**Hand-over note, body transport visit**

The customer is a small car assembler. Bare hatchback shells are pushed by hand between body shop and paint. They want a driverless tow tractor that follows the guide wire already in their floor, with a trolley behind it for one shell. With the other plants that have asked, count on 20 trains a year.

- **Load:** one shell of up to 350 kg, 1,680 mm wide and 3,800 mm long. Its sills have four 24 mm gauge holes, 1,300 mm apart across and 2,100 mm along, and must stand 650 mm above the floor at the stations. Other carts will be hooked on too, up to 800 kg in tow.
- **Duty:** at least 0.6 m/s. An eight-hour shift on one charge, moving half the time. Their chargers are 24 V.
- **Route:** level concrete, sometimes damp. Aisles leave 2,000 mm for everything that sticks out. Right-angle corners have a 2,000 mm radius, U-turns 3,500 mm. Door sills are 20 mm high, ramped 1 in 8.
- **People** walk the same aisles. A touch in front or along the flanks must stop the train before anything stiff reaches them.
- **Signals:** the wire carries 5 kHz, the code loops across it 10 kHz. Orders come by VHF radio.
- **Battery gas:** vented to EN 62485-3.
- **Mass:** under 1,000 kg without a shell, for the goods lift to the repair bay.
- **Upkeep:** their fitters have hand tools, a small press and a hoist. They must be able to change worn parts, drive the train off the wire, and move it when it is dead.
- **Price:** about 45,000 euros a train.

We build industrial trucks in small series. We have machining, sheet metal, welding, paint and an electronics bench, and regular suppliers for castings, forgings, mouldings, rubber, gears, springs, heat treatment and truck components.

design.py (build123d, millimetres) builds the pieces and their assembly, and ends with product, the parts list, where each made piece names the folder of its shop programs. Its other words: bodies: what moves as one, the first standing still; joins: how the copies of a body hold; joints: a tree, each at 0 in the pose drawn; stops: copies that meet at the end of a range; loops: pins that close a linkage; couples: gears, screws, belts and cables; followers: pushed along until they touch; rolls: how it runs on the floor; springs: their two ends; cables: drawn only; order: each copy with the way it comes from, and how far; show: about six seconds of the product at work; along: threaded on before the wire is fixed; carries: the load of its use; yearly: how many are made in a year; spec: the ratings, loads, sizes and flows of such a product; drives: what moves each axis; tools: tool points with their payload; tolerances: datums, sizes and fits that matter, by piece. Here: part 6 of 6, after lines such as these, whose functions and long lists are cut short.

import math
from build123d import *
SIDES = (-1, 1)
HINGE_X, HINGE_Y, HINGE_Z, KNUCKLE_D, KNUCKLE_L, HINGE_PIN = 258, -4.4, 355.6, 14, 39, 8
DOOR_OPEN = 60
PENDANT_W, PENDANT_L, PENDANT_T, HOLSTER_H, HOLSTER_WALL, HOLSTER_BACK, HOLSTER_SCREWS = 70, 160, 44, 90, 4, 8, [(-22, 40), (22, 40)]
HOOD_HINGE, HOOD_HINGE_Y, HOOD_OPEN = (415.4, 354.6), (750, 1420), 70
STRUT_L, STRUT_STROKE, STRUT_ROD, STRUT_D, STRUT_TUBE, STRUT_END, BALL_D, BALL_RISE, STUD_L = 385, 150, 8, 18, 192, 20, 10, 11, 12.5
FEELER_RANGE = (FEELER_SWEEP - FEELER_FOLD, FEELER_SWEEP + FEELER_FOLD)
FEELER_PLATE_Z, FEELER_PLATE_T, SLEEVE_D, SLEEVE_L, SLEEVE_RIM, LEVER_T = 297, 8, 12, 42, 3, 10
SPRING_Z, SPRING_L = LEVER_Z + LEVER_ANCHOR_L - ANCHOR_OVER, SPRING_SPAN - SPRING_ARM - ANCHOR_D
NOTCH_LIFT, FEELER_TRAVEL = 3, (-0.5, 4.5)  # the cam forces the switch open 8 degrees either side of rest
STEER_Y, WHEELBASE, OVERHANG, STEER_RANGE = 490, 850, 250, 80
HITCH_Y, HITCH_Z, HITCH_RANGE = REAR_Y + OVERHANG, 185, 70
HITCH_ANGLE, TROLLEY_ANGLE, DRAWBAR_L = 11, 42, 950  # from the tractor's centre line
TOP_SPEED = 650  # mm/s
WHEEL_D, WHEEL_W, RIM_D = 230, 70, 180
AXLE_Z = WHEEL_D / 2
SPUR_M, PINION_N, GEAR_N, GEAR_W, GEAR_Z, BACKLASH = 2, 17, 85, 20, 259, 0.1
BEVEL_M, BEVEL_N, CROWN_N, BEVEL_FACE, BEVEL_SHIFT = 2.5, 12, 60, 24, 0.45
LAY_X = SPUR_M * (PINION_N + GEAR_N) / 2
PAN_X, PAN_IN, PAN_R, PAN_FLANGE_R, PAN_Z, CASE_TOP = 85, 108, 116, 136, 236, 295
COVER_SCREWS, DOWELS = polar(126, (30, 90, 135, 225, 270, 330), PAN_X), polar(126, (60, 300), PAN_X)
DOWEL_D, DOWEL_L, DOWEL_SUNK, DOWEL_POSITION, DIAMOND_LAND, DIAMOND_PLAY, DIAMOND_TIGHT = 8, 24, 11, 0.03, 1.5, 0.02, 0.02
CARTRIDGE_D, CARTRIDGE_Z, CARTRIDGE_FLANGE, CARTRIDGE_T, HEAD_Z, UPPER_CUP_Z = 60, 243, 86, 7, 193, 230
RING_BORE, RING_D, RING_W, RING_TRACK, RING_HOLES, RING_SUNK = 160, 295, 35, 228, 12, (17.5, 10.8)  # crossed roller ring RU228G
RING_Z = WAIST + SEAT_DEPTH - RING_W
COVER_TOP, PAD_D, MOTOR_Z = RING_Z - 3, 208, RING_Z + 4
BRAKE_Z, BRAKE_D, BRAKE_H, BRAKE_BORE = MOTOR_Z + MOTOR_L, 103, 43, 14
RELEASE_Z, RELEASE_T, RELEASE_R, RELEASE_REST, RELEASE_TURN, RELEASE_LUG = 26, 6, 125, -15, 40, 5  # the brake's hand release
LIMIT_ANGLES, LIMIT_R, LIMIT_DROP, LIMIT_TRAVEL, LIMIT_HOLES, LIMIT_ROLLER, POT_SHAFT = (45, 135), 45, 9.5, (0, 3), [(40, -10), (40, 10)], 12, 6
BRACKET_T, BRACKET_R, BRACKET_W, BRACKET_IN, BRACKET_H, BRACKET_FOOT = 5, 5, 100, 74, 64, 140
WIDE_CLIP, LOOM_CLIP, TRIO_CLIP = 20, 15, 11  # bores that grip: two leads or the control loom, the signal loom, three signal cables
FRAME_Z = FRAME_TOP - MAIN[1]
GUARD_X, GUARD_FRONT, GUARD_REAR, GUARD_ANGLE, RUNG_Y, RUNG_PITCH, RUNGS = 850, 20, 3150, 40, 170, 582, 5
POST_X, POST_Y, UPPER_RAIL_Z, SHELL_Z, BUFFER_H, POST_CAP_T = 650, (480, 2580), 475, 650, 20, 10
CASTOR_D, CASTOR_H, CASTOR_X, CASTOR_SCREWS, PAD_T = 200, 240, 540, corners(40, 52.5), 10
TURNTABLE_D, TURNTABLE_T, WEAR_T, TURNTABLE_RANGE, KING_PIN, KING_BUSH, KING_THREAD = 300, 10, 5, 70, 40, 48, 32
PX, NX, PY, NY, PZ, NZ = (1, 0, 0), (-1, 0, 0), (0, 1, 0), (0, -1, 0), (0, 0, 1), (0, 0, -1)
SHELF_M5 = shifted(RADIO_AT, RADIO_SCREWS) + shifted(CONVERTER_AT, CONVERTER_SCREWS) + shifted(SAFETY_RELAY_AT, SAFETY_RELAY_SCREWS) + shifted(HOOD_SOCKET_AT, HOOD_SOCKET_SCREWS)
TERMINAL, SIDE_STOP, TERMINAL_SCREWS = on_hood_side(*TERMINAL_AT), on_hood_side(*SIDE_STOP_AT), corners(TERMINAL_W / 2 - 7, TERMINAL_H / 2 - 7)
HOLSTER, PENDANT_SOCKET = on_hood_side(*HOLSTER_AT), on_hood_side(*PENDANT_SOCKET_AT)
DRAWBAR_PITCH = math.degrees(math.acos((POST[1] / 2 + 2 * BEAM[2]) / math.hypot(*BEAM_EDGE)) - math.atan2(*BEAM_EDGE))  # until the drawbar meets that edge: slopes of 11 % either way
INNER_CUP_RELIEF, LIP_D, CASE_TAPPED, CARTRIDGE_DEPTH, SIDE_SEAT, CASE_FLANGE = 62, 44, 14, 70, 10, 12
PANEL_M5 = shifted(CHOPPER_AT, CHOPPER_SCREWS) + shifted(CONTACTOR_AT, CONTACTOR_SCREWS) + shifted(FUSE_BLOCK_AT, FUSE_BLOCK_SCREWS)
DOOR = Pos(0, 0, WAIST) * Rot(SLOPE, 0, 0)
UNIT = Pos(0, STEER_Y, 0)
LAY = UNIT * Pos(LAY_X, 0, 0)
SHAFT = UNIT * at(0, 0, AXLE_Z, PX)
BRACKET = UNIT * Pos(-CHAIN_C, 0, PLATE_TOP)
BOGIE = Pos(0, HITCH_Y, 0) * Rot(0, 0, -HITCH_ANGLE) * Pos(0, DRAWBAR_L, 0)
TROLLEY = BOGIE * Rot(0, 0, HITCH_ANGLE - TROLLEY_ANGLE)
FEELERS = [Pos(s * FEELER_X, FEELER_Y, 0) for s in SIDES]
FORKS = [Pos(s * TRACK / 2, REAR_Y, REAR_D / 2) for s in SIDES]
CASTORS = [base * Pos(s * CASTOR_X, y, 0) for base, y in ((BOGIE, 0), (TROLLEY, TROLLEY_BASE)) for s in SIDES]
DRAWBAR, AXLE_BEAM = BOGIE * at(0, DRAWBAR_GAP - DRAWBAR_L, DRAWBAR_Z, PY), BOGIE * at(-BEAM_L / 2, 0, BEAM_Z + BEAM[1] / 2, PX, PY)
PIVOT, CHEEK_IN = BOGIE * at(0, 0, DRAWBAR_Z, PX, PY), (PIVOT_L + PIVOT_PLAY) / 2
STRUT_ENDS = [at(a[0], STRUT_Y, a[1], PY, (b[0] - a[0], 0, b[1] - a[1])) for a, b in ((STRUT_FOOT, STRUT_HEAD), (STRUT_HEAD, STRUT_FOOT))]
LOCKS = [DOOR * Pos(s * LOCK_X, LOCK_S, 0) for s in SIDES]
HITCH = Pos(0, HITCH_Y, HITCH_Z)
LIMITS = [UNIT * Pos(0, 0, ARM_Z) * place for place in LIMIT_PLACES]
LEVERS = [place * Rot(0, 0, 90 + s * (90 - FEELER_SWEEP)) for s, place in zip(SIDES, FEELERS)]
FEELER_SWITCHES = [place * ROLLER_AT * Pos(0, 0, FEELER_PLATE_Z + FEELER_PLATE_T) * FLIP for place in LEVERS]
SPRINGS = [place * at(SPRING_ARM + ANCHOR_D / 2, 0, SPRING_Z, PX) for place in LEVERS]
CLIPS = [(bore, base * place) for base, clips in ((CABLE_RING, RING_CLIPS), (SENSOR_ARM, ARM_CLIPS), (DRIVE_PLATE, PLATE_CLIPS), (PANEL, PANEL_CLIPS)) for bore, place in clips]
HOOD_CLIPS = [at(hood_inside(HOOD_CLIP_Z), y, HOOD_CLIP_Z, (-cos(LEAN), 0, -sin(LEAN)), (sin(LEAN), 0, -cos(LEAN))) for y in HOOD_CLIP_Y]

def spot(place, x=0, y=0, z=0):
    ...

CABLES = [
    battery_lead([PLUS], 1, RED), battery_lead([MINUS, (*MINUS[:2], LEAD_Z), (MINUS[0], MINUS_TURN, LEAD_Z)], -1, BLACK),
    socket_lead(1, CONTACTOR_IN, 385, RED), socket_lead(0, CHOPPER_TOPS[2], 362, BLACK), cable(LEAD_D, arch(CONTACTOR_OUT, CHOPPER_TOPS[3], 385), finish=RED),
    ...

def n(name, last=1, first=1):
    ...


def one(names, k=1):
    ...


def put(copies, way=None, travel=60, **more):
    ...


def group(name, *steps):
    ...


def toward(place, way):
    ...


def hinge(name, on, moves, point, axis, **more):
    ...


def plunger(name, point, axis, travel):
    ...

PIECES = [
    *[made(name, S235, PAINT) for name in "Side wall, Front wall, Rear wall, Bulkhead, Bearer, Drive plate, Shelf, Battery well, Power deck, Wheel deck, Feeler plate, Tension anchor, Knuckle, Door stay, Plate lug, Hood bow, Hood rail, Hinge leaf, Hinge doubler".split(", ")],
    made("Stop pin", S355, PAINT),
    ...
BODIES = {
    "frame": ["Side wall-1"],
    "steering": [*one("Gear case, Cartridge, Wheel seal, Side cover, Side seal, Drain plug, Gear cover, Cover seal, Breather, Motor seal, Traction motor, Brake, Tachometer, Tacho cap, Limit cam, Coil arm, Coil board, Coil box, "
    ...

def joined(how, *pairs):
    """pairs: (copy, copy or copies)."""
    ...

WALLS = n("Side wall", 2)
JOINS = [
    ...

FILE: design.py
    *joined("press", ("Gear case-1", ["Wheel seal-1", "Wheel bearing cup-1", *one("Cover dowel, Diamond pin")]), ("Side cover-1", "Wheel bearing cup-2"), ("Cartridge-1", n("Pinion bearing cup", 2)), ("Gear cover-1", "Stop pin-3"),
            ("Wheel shaft-1", n("Wheel bearing cone", 2)), ("Bevel pinion-1", n("Pinion bearing cone", 2)), ("Bolster-1", "King bush-1"), ("Drive plate-1", n("Stop pin", 2)),
            *[(f"Rear hub-{k}", n("Rear bearing outer", 2 * k, 2 * k - 1)) for k in (1, 2)],
            *[(f"Feeler plate-{k}", one("Feeler sleeve, Plate anchor", k)) for k in (1, 2)], *zip(n("Feeler lever", 2), n("Lever anchor", 2)), *zip(n("Feeler", 2), n("Tip cap", 2)),
            *[(f"Cross pin-{k + first}", one(f"Feeler, Feeler {hub}", k)) for k in (1, 2) for first, hub in ((0, "lever"), (2, "cam"))],
            ("Drawbar-1", n("Drawbar plug", 2)), ("Axle beam-1", n("Beam plug", 2)), *zip(n("Corner post", 2), n("Corner plug", 2)), *zip(n("Body pin", 4), n("Body pad", 4)),
            *[(f"Main rail-{k}", n("Rail plug", 2 * k, 2 * k - 1)) for k in (1, 2)], *zip(n("Guard rail", 2), n("Guard plug", 2))),
    *joined("clamp", ("Band-1", one("Top edging, Skirt"))),  # the profiles' steel cores and gripping lips are drawn as a narrow slit
    *joined("glue", ("Drive rim-1", "Drive tyre-1"), *zip(n("Rear hub", 2), n("Rear tyre", 2))),  # a wheel maker casts and bonds the tyres on the primed rims
    *joined("glue", ("Hood-1", n("Hood clip", 3))),
    *joined("snap", ("Hitch clip-1", "Hitch pin-1"), ("Pivot clip-1", "Pivot pin-1"), ("Cable bush-1", "Tacho cap-1"), ("Cable bush-2", "Coil arm-1"), *[(bush, "Front wall-1") for bush in n("Cord bush", 2)]),
    *joined("rests", ("Battery-1", "Battery well-1"), ("Hitch pin-1", "Hitch jaw-2"), ("Pendant-1", "Holster-1"), ("Body shell-1", n("Body pad", 4))),
]


def clips_facing(way):
    """The P-clips that stand on faces which look one way, and their screws."""
    bores, names = [bore for bore, _ in CLIPS], {WIDE_CLIP: "Wide clip", LOOM_CLIP: "Loom clip", TRIO_CLIP: "Trio clip"}
    facing = [k for k, (_, place) in enumerate(CLIPS) if Vector(toward(place, PZ)).dot(Vector(way)) > 0.5]
    return [f"{names[bores[k]]}-{bores[:k + 1].count(bores[k])}" for k in facing], [f"Clip screw-{k + 1}" for k in facing]


OUT_OF_DOOR, INTO_DOOR = toward(DOOR, PZ), toward(DOOR, NZ)
ACROSS = {1: NX, 2: PX}
ORDER = [  # each weldment is painted before anything is screwed or pressed to it; the gear case is filled last, through the drive plate, to the dipstick's mark
    put("Bulkhead-1"), put("Battery well-1", PY), put("Rear wall-1", PY), put(one("Power deck, Wheel deck"), PZ, 180), put(WALLS[0], NX), put(WALLS[1], PX), put("Bearer-1", PZ, 160), put("Shelf-1", NY, 260), put("Front wall-1", NY),
    put(n("Feeler plate", 2) + n("Stop pin", 6, 5), PZ), put(n("Plate lug", 4), PZ), put("Stop pin-7", PY), put(n("Knuckle", 2), NY), put(n("Hinge leaf", 2), PX), put(n("Knuckle", 6, 5), PX),
    *[step for k in (1, 2) for out, back in [(ACROSS[k], ACROSS[3 - k])] for step in (
        group(f"rear wheel {k}", put(f"Rear hub-{k}"), put(f"Rear tyre-{k}", out, 90), put(f"Circlip-{2 * k - 1}", out, 30), put(f"Circlip-{2 * k}", back, 30), put(one("Rear bearing outer, Rear bearing inner", 2 * k - 1), out, 30),
              put(f"Inner spacer-{k}", back, 80), put(one("Rear bearing outer, Rear bearing inner", 2 * k), back, 30)),
        group(f"wheel unit {k}", put(f"Fork-{k}"), put(f"@rear wheel {k}", NZ, 140), put(n("Outer spacer", 2 * k, 2 * k - 1), NZ), put(f"Rear axle-{k}", out, 220), put(f"Axle washer-{k}", back, 40), put(f"Axle nut-{k}", back, 40)),
        put(f"@wheel unit {k}", NZ, 180))],
    put(n("Fork screw", 8), PZ, 30),
    group("hitch", put("Hitch plate-1"), put(n("Hitch jaw", 2), PY), put(n("Jaw post", 2), PY)), put("@hitch", PY), put(n("Hitch bolt", 4), PY), put(n("Hitch nut", 4), NY, 25),

    # The taper roller bearings are separable: each cone and cup is pressed home alone, so that no press force passes the rollers.
    group("bevel pinion", put("Bevel pinion-1"), put("Pinion shim-1", PZ, 110), put("Pinion bearing cone-1", PZ, 110)),
    group("cartridge", put("Cartridge-1"), put("Pinion bearing cup-1", NZ, 30), put("Pinion bearing cup-2", PZ, 30), put("@bevel pinion", NZ, 110), put("Pinion bearing cone-2", PZ, 70)),
    group("wheel shaft", put("Wheel shaft-1"), put("Wheel bearing cone-1", NX, 100), put("Crown key-1", PZ, 20), put("Crown wheel-1", PX), put("Wheel bearing cone-2", PX, 30)),
    group("side cover", put("Side cover-1"), put(one("Side seal") + one("Wheel shim", 2), NX, 30), put("Wheel bearing cup-2", NX, 30), put("Drain plug-1", PX, 20)),
    group("drive wheel", put("Drive rim-1"), put("Drive tyre-1", NX, 80)),
    group("gear cover", put("Gear cover-1"), put(["Motor seal-1", "Stop pin-3"], PZ, 30), put("Cover seal-1", NZ, 20)),
    group("motor", put(one("Traction motor, Traction rotor")), put(n("Motor key", 2), PX, 20), put("Motor pinion-1", NZ, 30), put("Pinion washer-1", NZ, 20), put("Pinion screw-1", NZ, 20),
          put("Cable ring-1", PZ, 70), put(one("Brake, Brake disc, Brake lever"), PZ, 70), put(n("Brake screw", 3), PZ),
          put(one("Tachometer, Tachometer hub"), PZ, 30), put("Hub set screw-1", PX, 30), put(n("Tachometer screw", 2), PZ, 30), put("Tacho cap-1", PZ, 30), put("Cable bush-1", NY, 20), put(n("Cap screw", 3), PZ, 40), put("Limit cam-1", PZ, 20), put(n("Cam screw", 2), PZ, 30)),
    group("drive unit", put("Gear case-1"), put(one("Cover dowel, Diamond pin"), PZ, 30), put("Wheel seal-1", PX, 120), put("Wheel shim-1", PX, 110), put("Wheel bearing cup-1", PX, 110), put("@cartridge", PZ, 140), put(n("Cartridge screw", 4), PZ, 70),
          put("Gear key-1", path=[[6, 0, 0], [0, 0, 50]]), put("Spur gear-1", PZ), put("Gear nut-1", PZ, 30), put("@wheel shaft", PX, 190), put("@side cover", PX, 30), put(n("Side screw", 6), PX, 30),
          put("Hub key-1", PZ, 20), put("Wheel hub-1", NX), put("Hub washer-1", NX, 20), put("Hub screw-1", NX, 40), put("@drive wheel", NX, 80), put(n("Wheel screw", 5), NX, 50),
          put("@gear cover", PZ), put(n("Cover screw", 6), PZ, 40)),
    group("drive module", put("Drive plate-1"), put("Tension anchor-1", PZ), put(n("Stop pin", 2), PZ), put(one("Slewing ring outer, Slewing ring inner"), NZ), put(n("Outer race screw", RING_HOLES), NZ, 50), put("@drive unit", NZ, 80),
          put("Sprocket spacer-1", PZ), put("Large sprocket-1", PZ), put(n("Inner race screw", RING_HOLES), PZ, 100), put("@motor", PZ, 160), put(n("Motor screw", 4), PZ, 230)),
    put("@drive module", PZ, 400), put(n("Plate bolt", 4), PZ, 40), put("Breather-1", PZ, 150),
    group("steering gear", put("Steering bracket-1"), put("Tension lug-1", PZ, 30), put(one("Steering motor, Steering shaft"), PZ), put(n("Steering motor screw", 4), NZ), put("Sprocket key-1", PX, 50), put("Small sprocket-1", NZ, 40), put("Sprocket screw-1", NX, 40)),
    put("@steering gear", PZ, 80), put("Chain-1", in_place="opened"), put(n("Bracket washer", 4), PZ, 20), put(n("Bracket screw", 4), PZ, 30), put("Tension screw-1", NX),
    group("sensor arm", put("Sensor arm-1"), put(n("Limit switch", 2) + n("Limit plunger", 2), NZ, 30), put(n("Limit washer", 4), PZ, 20), put(n("Limit screw", 4), PZ, 20)),
    group("angle sensor", put("Pot bracket-1"), put(one("Potentiometer, Potentiometer shaft"), PZ, 30), put("Potentiometer nut-1", NZ, 30)),
    put("@sensor arm", PZ, 40), put(n("Arm screw", 2), PZ, 30), put("Coupling-1", PZ, 30), put("@angle sensor", PZ, 30), put(n("Pot bracket washer", 2), PZ, 20),
    put(n("Pot bracket screw", 2), PZ, 20), put(n("Coupling screw", 2), PX, 140),
    group("coil sensor", put("Coil arm-1"), put("Cable bush-2", PZ, 20), put(n("Standoff", 4), NZ, 20), put(n("Standoff screw", 4), PZ, 20), put("Coil board-1", NZ, 20), put(n("Board screw", 4), NZ, 20), put("Coil box-1", NZ, 40), put(n("Box screw", 4), PZ, 30)),
    put("@coil sensor", NZ, 250), put(n("Coil arm screw", 2), NZ, 30),

    put(n("Cord bush", 2), NY, 20), put(n("Cord switch", 2), NZ, 210), put(n("Cord switch washer", 4), PZ, 20), put(n("Cord switch screw", 4), PZ, 20),
    group("bumper", put("Band-1"), put("Top edging-1", PZ, 20), put("Skirt-1", NZ, 20), put("Eye nut-1", PY, 20), put("Eye screw-1", NY, 20)), put("@bumper", NY, 80),
    *[step for k in (1, 2) for step in (put(f"Clamp bar-{k}", ACROSS[k], 20), put(n("Band screw", 3 * k, 3 * k - 2), ACROSS[k], 20))],
    put(n("Feeler sleeve", 2), PZ, 90), put(n("Plate anchor", 2), NZ, 30), put(n("Feeler cam", 2), PZ, 50), put(n("Feeler", 2), PZ, 100),
    *[step for k, place in enumerate(LEVERS, 1) for across in [toward(place, (0, 2 * k - 3, 0))] for step in (
        put(f"Cross pin-{k + 2}", across, 30), put(one("Feeler switch, Feeler plunger", k), path=[toward(place, (6, 0, 0)), [0, 0, 60]]), put(n("Feeler switch screw", 2 * k, 2 * k - 1), NZ, 30),
        group(f"feeler lever {k}", put(f"Feeler lever-{k}"), put(f"Lever anchor-{k}", PZ, 20)), put(f"@feeler lever {k}", NZ, 30), put(f"Cross pin-{k}", across, 30), put(f"Feeler spring-{k}", across, 30))],
    put(n("Tip cap", 2), PZ, 20),

    put("Power panel-1", PZ, 130), put(n("Panel screw", 4), PZ, 30), put(one("Chopper, Contactor, Fuse block, Radio, Converter, Safety relay"), PZ, 130), put(one("Hood socket, Hood plug"), PZ, 130),
    put(n("Unit screw", len(PANEL_M5)) + n("Shelf screw", len(SHELF_M5)), PZ, 40), put(one("Battery socket, Battery plug"), NY, 30), put(n("Socket washer", 2), NY, 20), put(n("Socket screw", 2), NY, 40),
    *[step for way in (PZ, PY) for clips, screws in [clips_facing(way)] for step in (put(clips, way, 30), put(screws, way, 20))], put(n("Rack mount", 4), PZ, 30),
    group("card rack", put("Rack tray-1"), put(n("Card guide", 2), PZ, 80), put(n("Guide screw", 2), PY, 20), put(n("Guide screw", 4, 3), NY, 20)), put("@card rack", PZ, 80), put(n("Rack screw", 4), PZ, 110),
    put(one("Steering card, Stop card, Processor card, Guidance card"), PZ, 110), put(n("Card retainer", 2), PZ, 20), put(n("Retainer screw", 4), PZ, 20),
    put("Battery-1", PZ, 640), put("Main fuse-1", PZ, 30), put("Pole bolt-1", PZ, 30), put("Battery clamp-1", PZ, 470), put(n("Clamp washer", 2), PZ, 20), put(n("Clamp screw", 2), PZ, 30),

    group("door", put("Door-1"), put("Scoop-1", OUT_OF_DOOR, 30), put(n("Door stay", 2), INTO_DOOR, 30), put(n("Knuckle", 4, 3), OUT_OF_DOOR, 30), put(n("Lock barrel", 2) + n("Lock plug", 2) + ["Aerial-1"], OUT_OF_DOOR, 40), put(n("Lock nut", 2) + ["Aerial nut-1"], INTO_DOOR, 30)),
    group("hood", put("Hood-1"), put("Hood bow-1", PY, 760), put("Hood rail-1", NZ), put("Rear panel-1", PY, 30), put("Lock rail-1", INTO_DOOR, 60),
          put(n("Hinge doubler", 2), toward(TERMINAL, NZ), 20), put(n("Hinge leaf", 4, 3), PX, 20), put(n("Knuckle", 8, 7), NZ, 20),
          put(n("Lamp gasket", 2), PZ, 20), put(n("Lamp base", 2) + n("Lamp lens", 2), PZ, 20), put(n("Lamp screw", 4), NZ, 20), put([*n("Push button", 2), *one("Stop button, Key switch, Horn")], PZ), put(n("Ring nut", 5), NZ, 50),
          put(["Stop button-2", *one("Terminal, Holster")], toward(TERMINAL, PZ)), put(one("Pendant socket, Pendant plug"), toward(TERMINAL, PZ)), put([*n("Ring nut", 7, 6), *n("Terminal screw", 4), *n("Holster screw", 2)], toward(TERMINAL, NZ), 50),
          put(n("Hood clip", 3), toward(HOOD_CLIPS[0], PZ), 30), put("Handle-1", PY), put(n("Handle screw", 2), NY, 30),
          put([*one("Gas spring tube, Gas spring rod"), *n("Ball stud", 2)], PY, 20), put(one("Stud nut, Strut block"), NY, 20),  # the gas spring is strapped to its fitted length until its block is screwed down
          put("@door", OUT_OF_DOOR, 160), put(n("Lock tongue", 2), INTO_DOOR, 20), put(n("Tongue screw", 2), INTO_DOOR, 20)),
    put("@hood", path=[toward(DOOR, (0, 3.5, 0)), [0, 0, 560]]), put("Hinge pin-1", NX, 90), put("Hinge pin-2", PX, 90), put(n("Hinge clip", 2), PZ, 15), put(n("Hinge pin", 4, 3), NY, 90), put(n("Hinge clip", 4, 3), PX, 15),
    put(n("Block screw", 2), path=[[0, -30, 0], [0, 0, -300]]), put("Pendant-1", toward(HOLSTER, PY), HOLSTER_H),

    group("turntable", put("Turntable-1"), put("King pin-1", PZ)),
    group("drawbar", put("Drawbar-1"), put("Tow eye-1", NZ), put("Pivot sleeve-1", toward(PIVOT, PZ), 130), *[put(f"Drawbar plug-{k}", toward(DRAWBAR, way), 30) for k, way in ((1, NZ), (2, PZ))]),
    group("bogie", put("Axle beam-1"), put(n("Pivot cheek", 2) + n("Castor pad", 2), NZ), put("@turntable", PZ), put("Wear disc-1", PZ), *[put(f"Beam plug-{k}", toward(AXLE_BEAM, way), 30) for k, way in ((1, NZ), (2, PZ))],
          put("@drawbar", NZ, 80), put("Pivot pin-1", toward(PIVOT, NZ), 200), put("Pivot clip-1", toward(BOGIE, PY), 30), put(n("Castor fork", 2) + n("Castor wheel", 2), NZ), put(n("Castor screw", 8), NZ, 30)),
    group("trolley", put("Main rail-1"), put(n("Cross member", 5), PZ, 70), put("Main rail-2", PZ, 70), put(n("Rung", 2 * RUNGS), PZ), put(n("Guard rail", 2), PZ), put(n("Guard nose", 2) + n("Guard tail", 2), PZ), put(n("Post", 4), PZ), put(n("Upper rail", 2), PZ, 180),
          put([*n("Tread plate", 2), *n("Corner post", 2), *n("Stake", 11), "Number plate-1"], PZ), put([*n("Post gusset", 4), "Fence rail-1"], PZ),
          put(n("Post cap", 4), PZ), put(n("Body pin", 4), PZ), put(["Bolster-1", *n("Leg", 2)], NZ), put(["Stop pin-4", *n("Castor pad", 4, 3)], NZ), put(["King bush-1", *n("Body pad", 4), *n("Corner plug", 2)], PZ, 100),
          put(["Rail plug-1", "Rail plug-3"], toward(TROLLEY, NY), 30), put(["Rail plug-2", "Rail plug-4", *n("Guard plug", 2)], toward(TROLLEY, PY), 30),
          put(n("Castor fork", 4, 3) + n("Castor wheel", 4, 3), NZ), put(n("Castor screw", 16, 9), NZ, 30), put("@bogie", NZ, 80), put("King washer-1", PZ), put("King nut-1", PZ)),
    put("@trolley", toward(BOGIE, PY), 100), put("Hitch pin-1", PZ, 100), put("Hitch clip-1", NX, 60), put("Body shell-1", PZ, 100),
]

BEND = TROLLEY_ANGLE - HITCH_ANGLE
UNLOCKED = {"lock 1": 90, "lock 2": 90}
product = {
    "name": "Wire-guided tow tractor with car body trolley",
    "yearly": 20,
    "pieces": {name: piece for entry in PIECES for name, piece in entry.items()},
    "bodies": BODIES,
    "joins": JOINS,
    "joints": [
        hinge("steering", "frame", "steering", spot(UNIT, z=RING_Z + RING_W / 2), PZ, range=[-STEER_RANGE, STEER_RANGE]),
        hinge("traction", "steering", "drive wheel", spot(SHAFT, z=LAY_X), PX),
        hinge("lay shaft", "steering", "lay shaft", spot(LAY, z=UPPER_CUP_Z), PZ),
        hinge("traction rotor", "steering", "traction rotor", spot(UNIT, z=MOTOR_Z), PZ),
        hinge("steering shaft", "frame", "steering shaft", spot(BRACKET, z=BRACKET_H), PZ),
        *[hinge(f"rear wheel {k}", "frame", f"rear wheel {k}", spot(place), PX) for k, place in enumerate(FORKS, 1)],
        *[hinge(f"feeler {k}", "frame", f"feeler {k}", spot(place, z=FEELER_PLATE_Z), (0, 0, s), range=list(FEELER_RANGE)) for k, s, place in zip((1, 2), SIDES, FEELERS)],
        *[plunger(f"feeler switch {k}", spot(place, z=-LIMIT_DROP), toward(place, PX), FEELER_TRAVEL) for k, place in enumerate(FEELER_SWITCHES, 1)],
        *[plunger(f"limit switch {k}", spot(place, z=-LIMIT_DROP), toward(place, PX), LIMIT_TRAVEL) for k, place in enumerate(LIMITS, 1)],
        hinge("door", "frame", "door", (0, HINGE_Y, HINGE_Z), PX, range=[0, DOOR_OPEN], after=UNLOCKED, holds_by=["Lock tongue-1", "Lock rail-1"]),
        *[hinge(f"lock {k}", "door", f"lock {k}", spot(place), toward(DOOR, (0, 0, s)), range=[0, 90], holds_by=[f"Lock barrel-{k}", f"Lock plug-{k}"]) for k, s, place in zip((1, 2), SIDES, LOCKS)],
        hinge("hood", "frame", "hood", (HOOD_HINGE[0], sum(HOOD_HINGE_Y) / 2, HOOD_HINGE[1]), PY, range=[0, HOOD_OPEN], after={**UNLOCKED, "door": DOOR_OPEN}),  # open, it stands past centre
        hinge("gas spring foot", "frame", "gas spring rod", spot(STRUT_ENDS[0], z=BALL_RISE), PY),
        {"name": "gas spring", "type": "slide", "on": "gas spring rod", "moves": "gas spring tube", "at": spot(STRUT_ENDS[0], STRUT_TUBE, 0, BALL_RISE), "axis": toward(STRUT_ENDS[0], PX)},
        hinge("brake release", "steering", "brake release", spot(UNIT, z=BRAKE_Z + RELEASE_Z), PZ, range=[0, RELEASE_TURN], holds_by=["Brake lever-1", "Brake-1"]),
        hinge("hitch", "frame", "drawbar", spot(HITCH), PZ, range=[HITCH_ANGLE - HITCH_RANGE, HITCH_ANGLE + HITCH_RANGE], after={"turntable": BEND}),
        hinge("drawbar", "drawbar", "bogie", spot(PIVOT), toward(PIVOT, PZ), range=[-DRAWBAR_PITCH, DRAWBAR_PITCH]),
        hinge("turntable", "bogie", "trolley", spot(BOGIE, z=FRAME_Z), PZ, range=[BEND - TURNTABLE_RANGE, BEND + TURNTABLE_RANGE]),
        *[hinge(f"trolley wheel {k}", "bogie" if k < 3 else "trolley", f"trolley wheel {k}", spot(place, z=CASTOR_D / 2), toward(place, PX)) for k, place in enumerate(CASTORS, 1)],
    ],
    "loops": [{"between": ["gas spring tube", "hood"], "at": spot(STRUT_ENDS[1], z=BALL_RISE), "axis": list(PY)}],
    "stops": [
        *[{"joint": f"feeler {k}", "at": end, "between": [f"Feeler-{k}", f"Side wall-{k}"]} for k in (1, 2) for end in FEELER_RANGE],
        *[{"joint": f"{name.lower()} switch {k}", "at": end, "between": one(f"{name} plunger, {name} switch", k)} for name, ends in (("Feeler", FEELER_TRAVEL), ("Limit", LIMIT_TRAVEL)) for end in ends for k in (1, 2)],
        {"joint": "door", "at": 0, "between": ["Door-1", "Lock rail-1"]}, *[{"joint": "door", "at": DOOR_OPEN, "between": [f"Door stay-{k}", f"Stop pin-{k + 4}"]} for k in (1, 2)],
        {"joint": "hood", "at": 0, "between": ["Hood-1", "Side wall-1"]}, {"joint": "hood", "at": HOOD_OPEN, "between": ["Hood bow-1", "Stop pin-7"]},
        *[{"joint": "brake release", "at": end, "between": ["Brake lever-1", "Brake-1"]} for end in (0, RELEASE_TURN)],
        *[{"joint": "drawbar", "at": s * DRAWBAR_PITCH, "between": ["Drawbar-1", "Axle beam-1"]} for s in SIDES],
        *[{"joint": "hitch", "at": HITCH_ANGLE - s * HITCH_RANGE, "between": ["Tow eye-1", f"Jaw post-{k}"]} for k, s in zip((1, 2), SIDES)],
        *[{"joint": "turntable", "at": BEND + s * TURNTABLE_RANGE, "between": ["Axle beam-1", "Stop pin-4"]} for s in SIDES],
    ],
    "couples": [
        {"follows": "lay shaft", "drive": "traction", "ratio": -CROWN_N / BEVEL_N, "between": ["Bevel pinion-1", "Crown wheel-1"]},
        {"follows": "traction rotor", "drive": "lay shaft", "ratio": -GEAR_N / PINION_N, "between": ["Motor pinion-1", "Spur gear-1"]},
        {"follows": "steering shaft", "drive": "steering", "between": ["Small sprocket-1", "Large sprocket-1"], "belt": "Chain-1"},
    ],
    "followers": [
        *[{"joint": f"feeler switch {k}", "between": one("Feeler plunger, Feeler cam", k), "toward": -1} for k in (1, 2)],
        *[{"joint": f"limit switch {k}", "between": [f"Limit plunger-{k}", "Limit cam-1"], "toward": -1} for k in (1, 2)],
    ],
    "drives": [
        {"joint": "traction", "by": ["Traction motor-1", "Traction rotor-1"], "rated": 100, "peak": 150, "speed": round(math.degrees(TOP_SPEED / AXLE_Z)), "brake": True},  # 4.5 N m x 25 x 0.9, peak at the chopper's limit
        {"joint": "steering", "by": ["Steering motor-1", "Steering shaft-1"], "rated": 100, "peak": 120, "speed": 45},  # 30 N m x 4 x 0.95 gives 114; peak at the card's current limit
    ],
    "tools": [{"on": "Cross member-3", "at": spot(TROLLEY, 0, sum(POST_Y) / 2, SHELL_Z), "payload_kg": 350}],
    "rolls": {"along": NY, "wheels": [["traction", "Drive tyre-1"], ["rear wheel 1", "Rear tyre-1"], ["rear wheel 2", "Rear tyre-2"]], "driven_by": "traction"},
    "springs": [{"copy": f"Feeler spring-{k}", "from": [f"feeler {k}", spot(place)], "to": ["frame", spot(place, z=SPRING_L)]} for k, place in enumerate(SPRINGS, 1)],
    "cables": CABLES,
    "order": ORDER,
    "tolerances": {  # dowel and diamond pin go into the cover at once, and set the spur gears' centres
        name: {"features": [{"at": [x, y, z], "d": DOWEL_D, "size": "H7", "position": DOWEL_POSITION} for x, y in DOWELS]}
        for name, z in (("Gear case", CASE_TOP - CASE_FLANGE / 2), ("Gear cover", (COVER_TOP - CASE_TOP) / 2))
    },
    "carries": [{"on": n("Body pad", 4), "newtons": 3500}],
    "show": [
        {"light": True, "seconds": 0.3},
        {"move": {"traction": 720, "hitch": HITCH_ANGLE, "turntable": BEND, **{f"trolley wheel {k}": 720 * WHEEL_D / CASTOR_D for k in (1, 2, 3, 4)}}, "seconds": 2.4, "steady": True},
        {"move": {"steering": 40, "feeler 1": -25}, "seconds": 0.9, "steady": True},
        {"move": {"steering": -40, "feeler 1": 0, "feeler 2": 80}, "seconds": 1.8, "steady": True},
        {"move": {"steering": 0, "feeler 2": 0}, "seconds": 0.9, "steady": True},
    ],
    "spec": {
        "grams": 800000,
        "volts": 24, "watts": 1250,
        "loads": [{"on": "Hitch pin-1", "newtons": 1300, "way": PY}],
    },
}
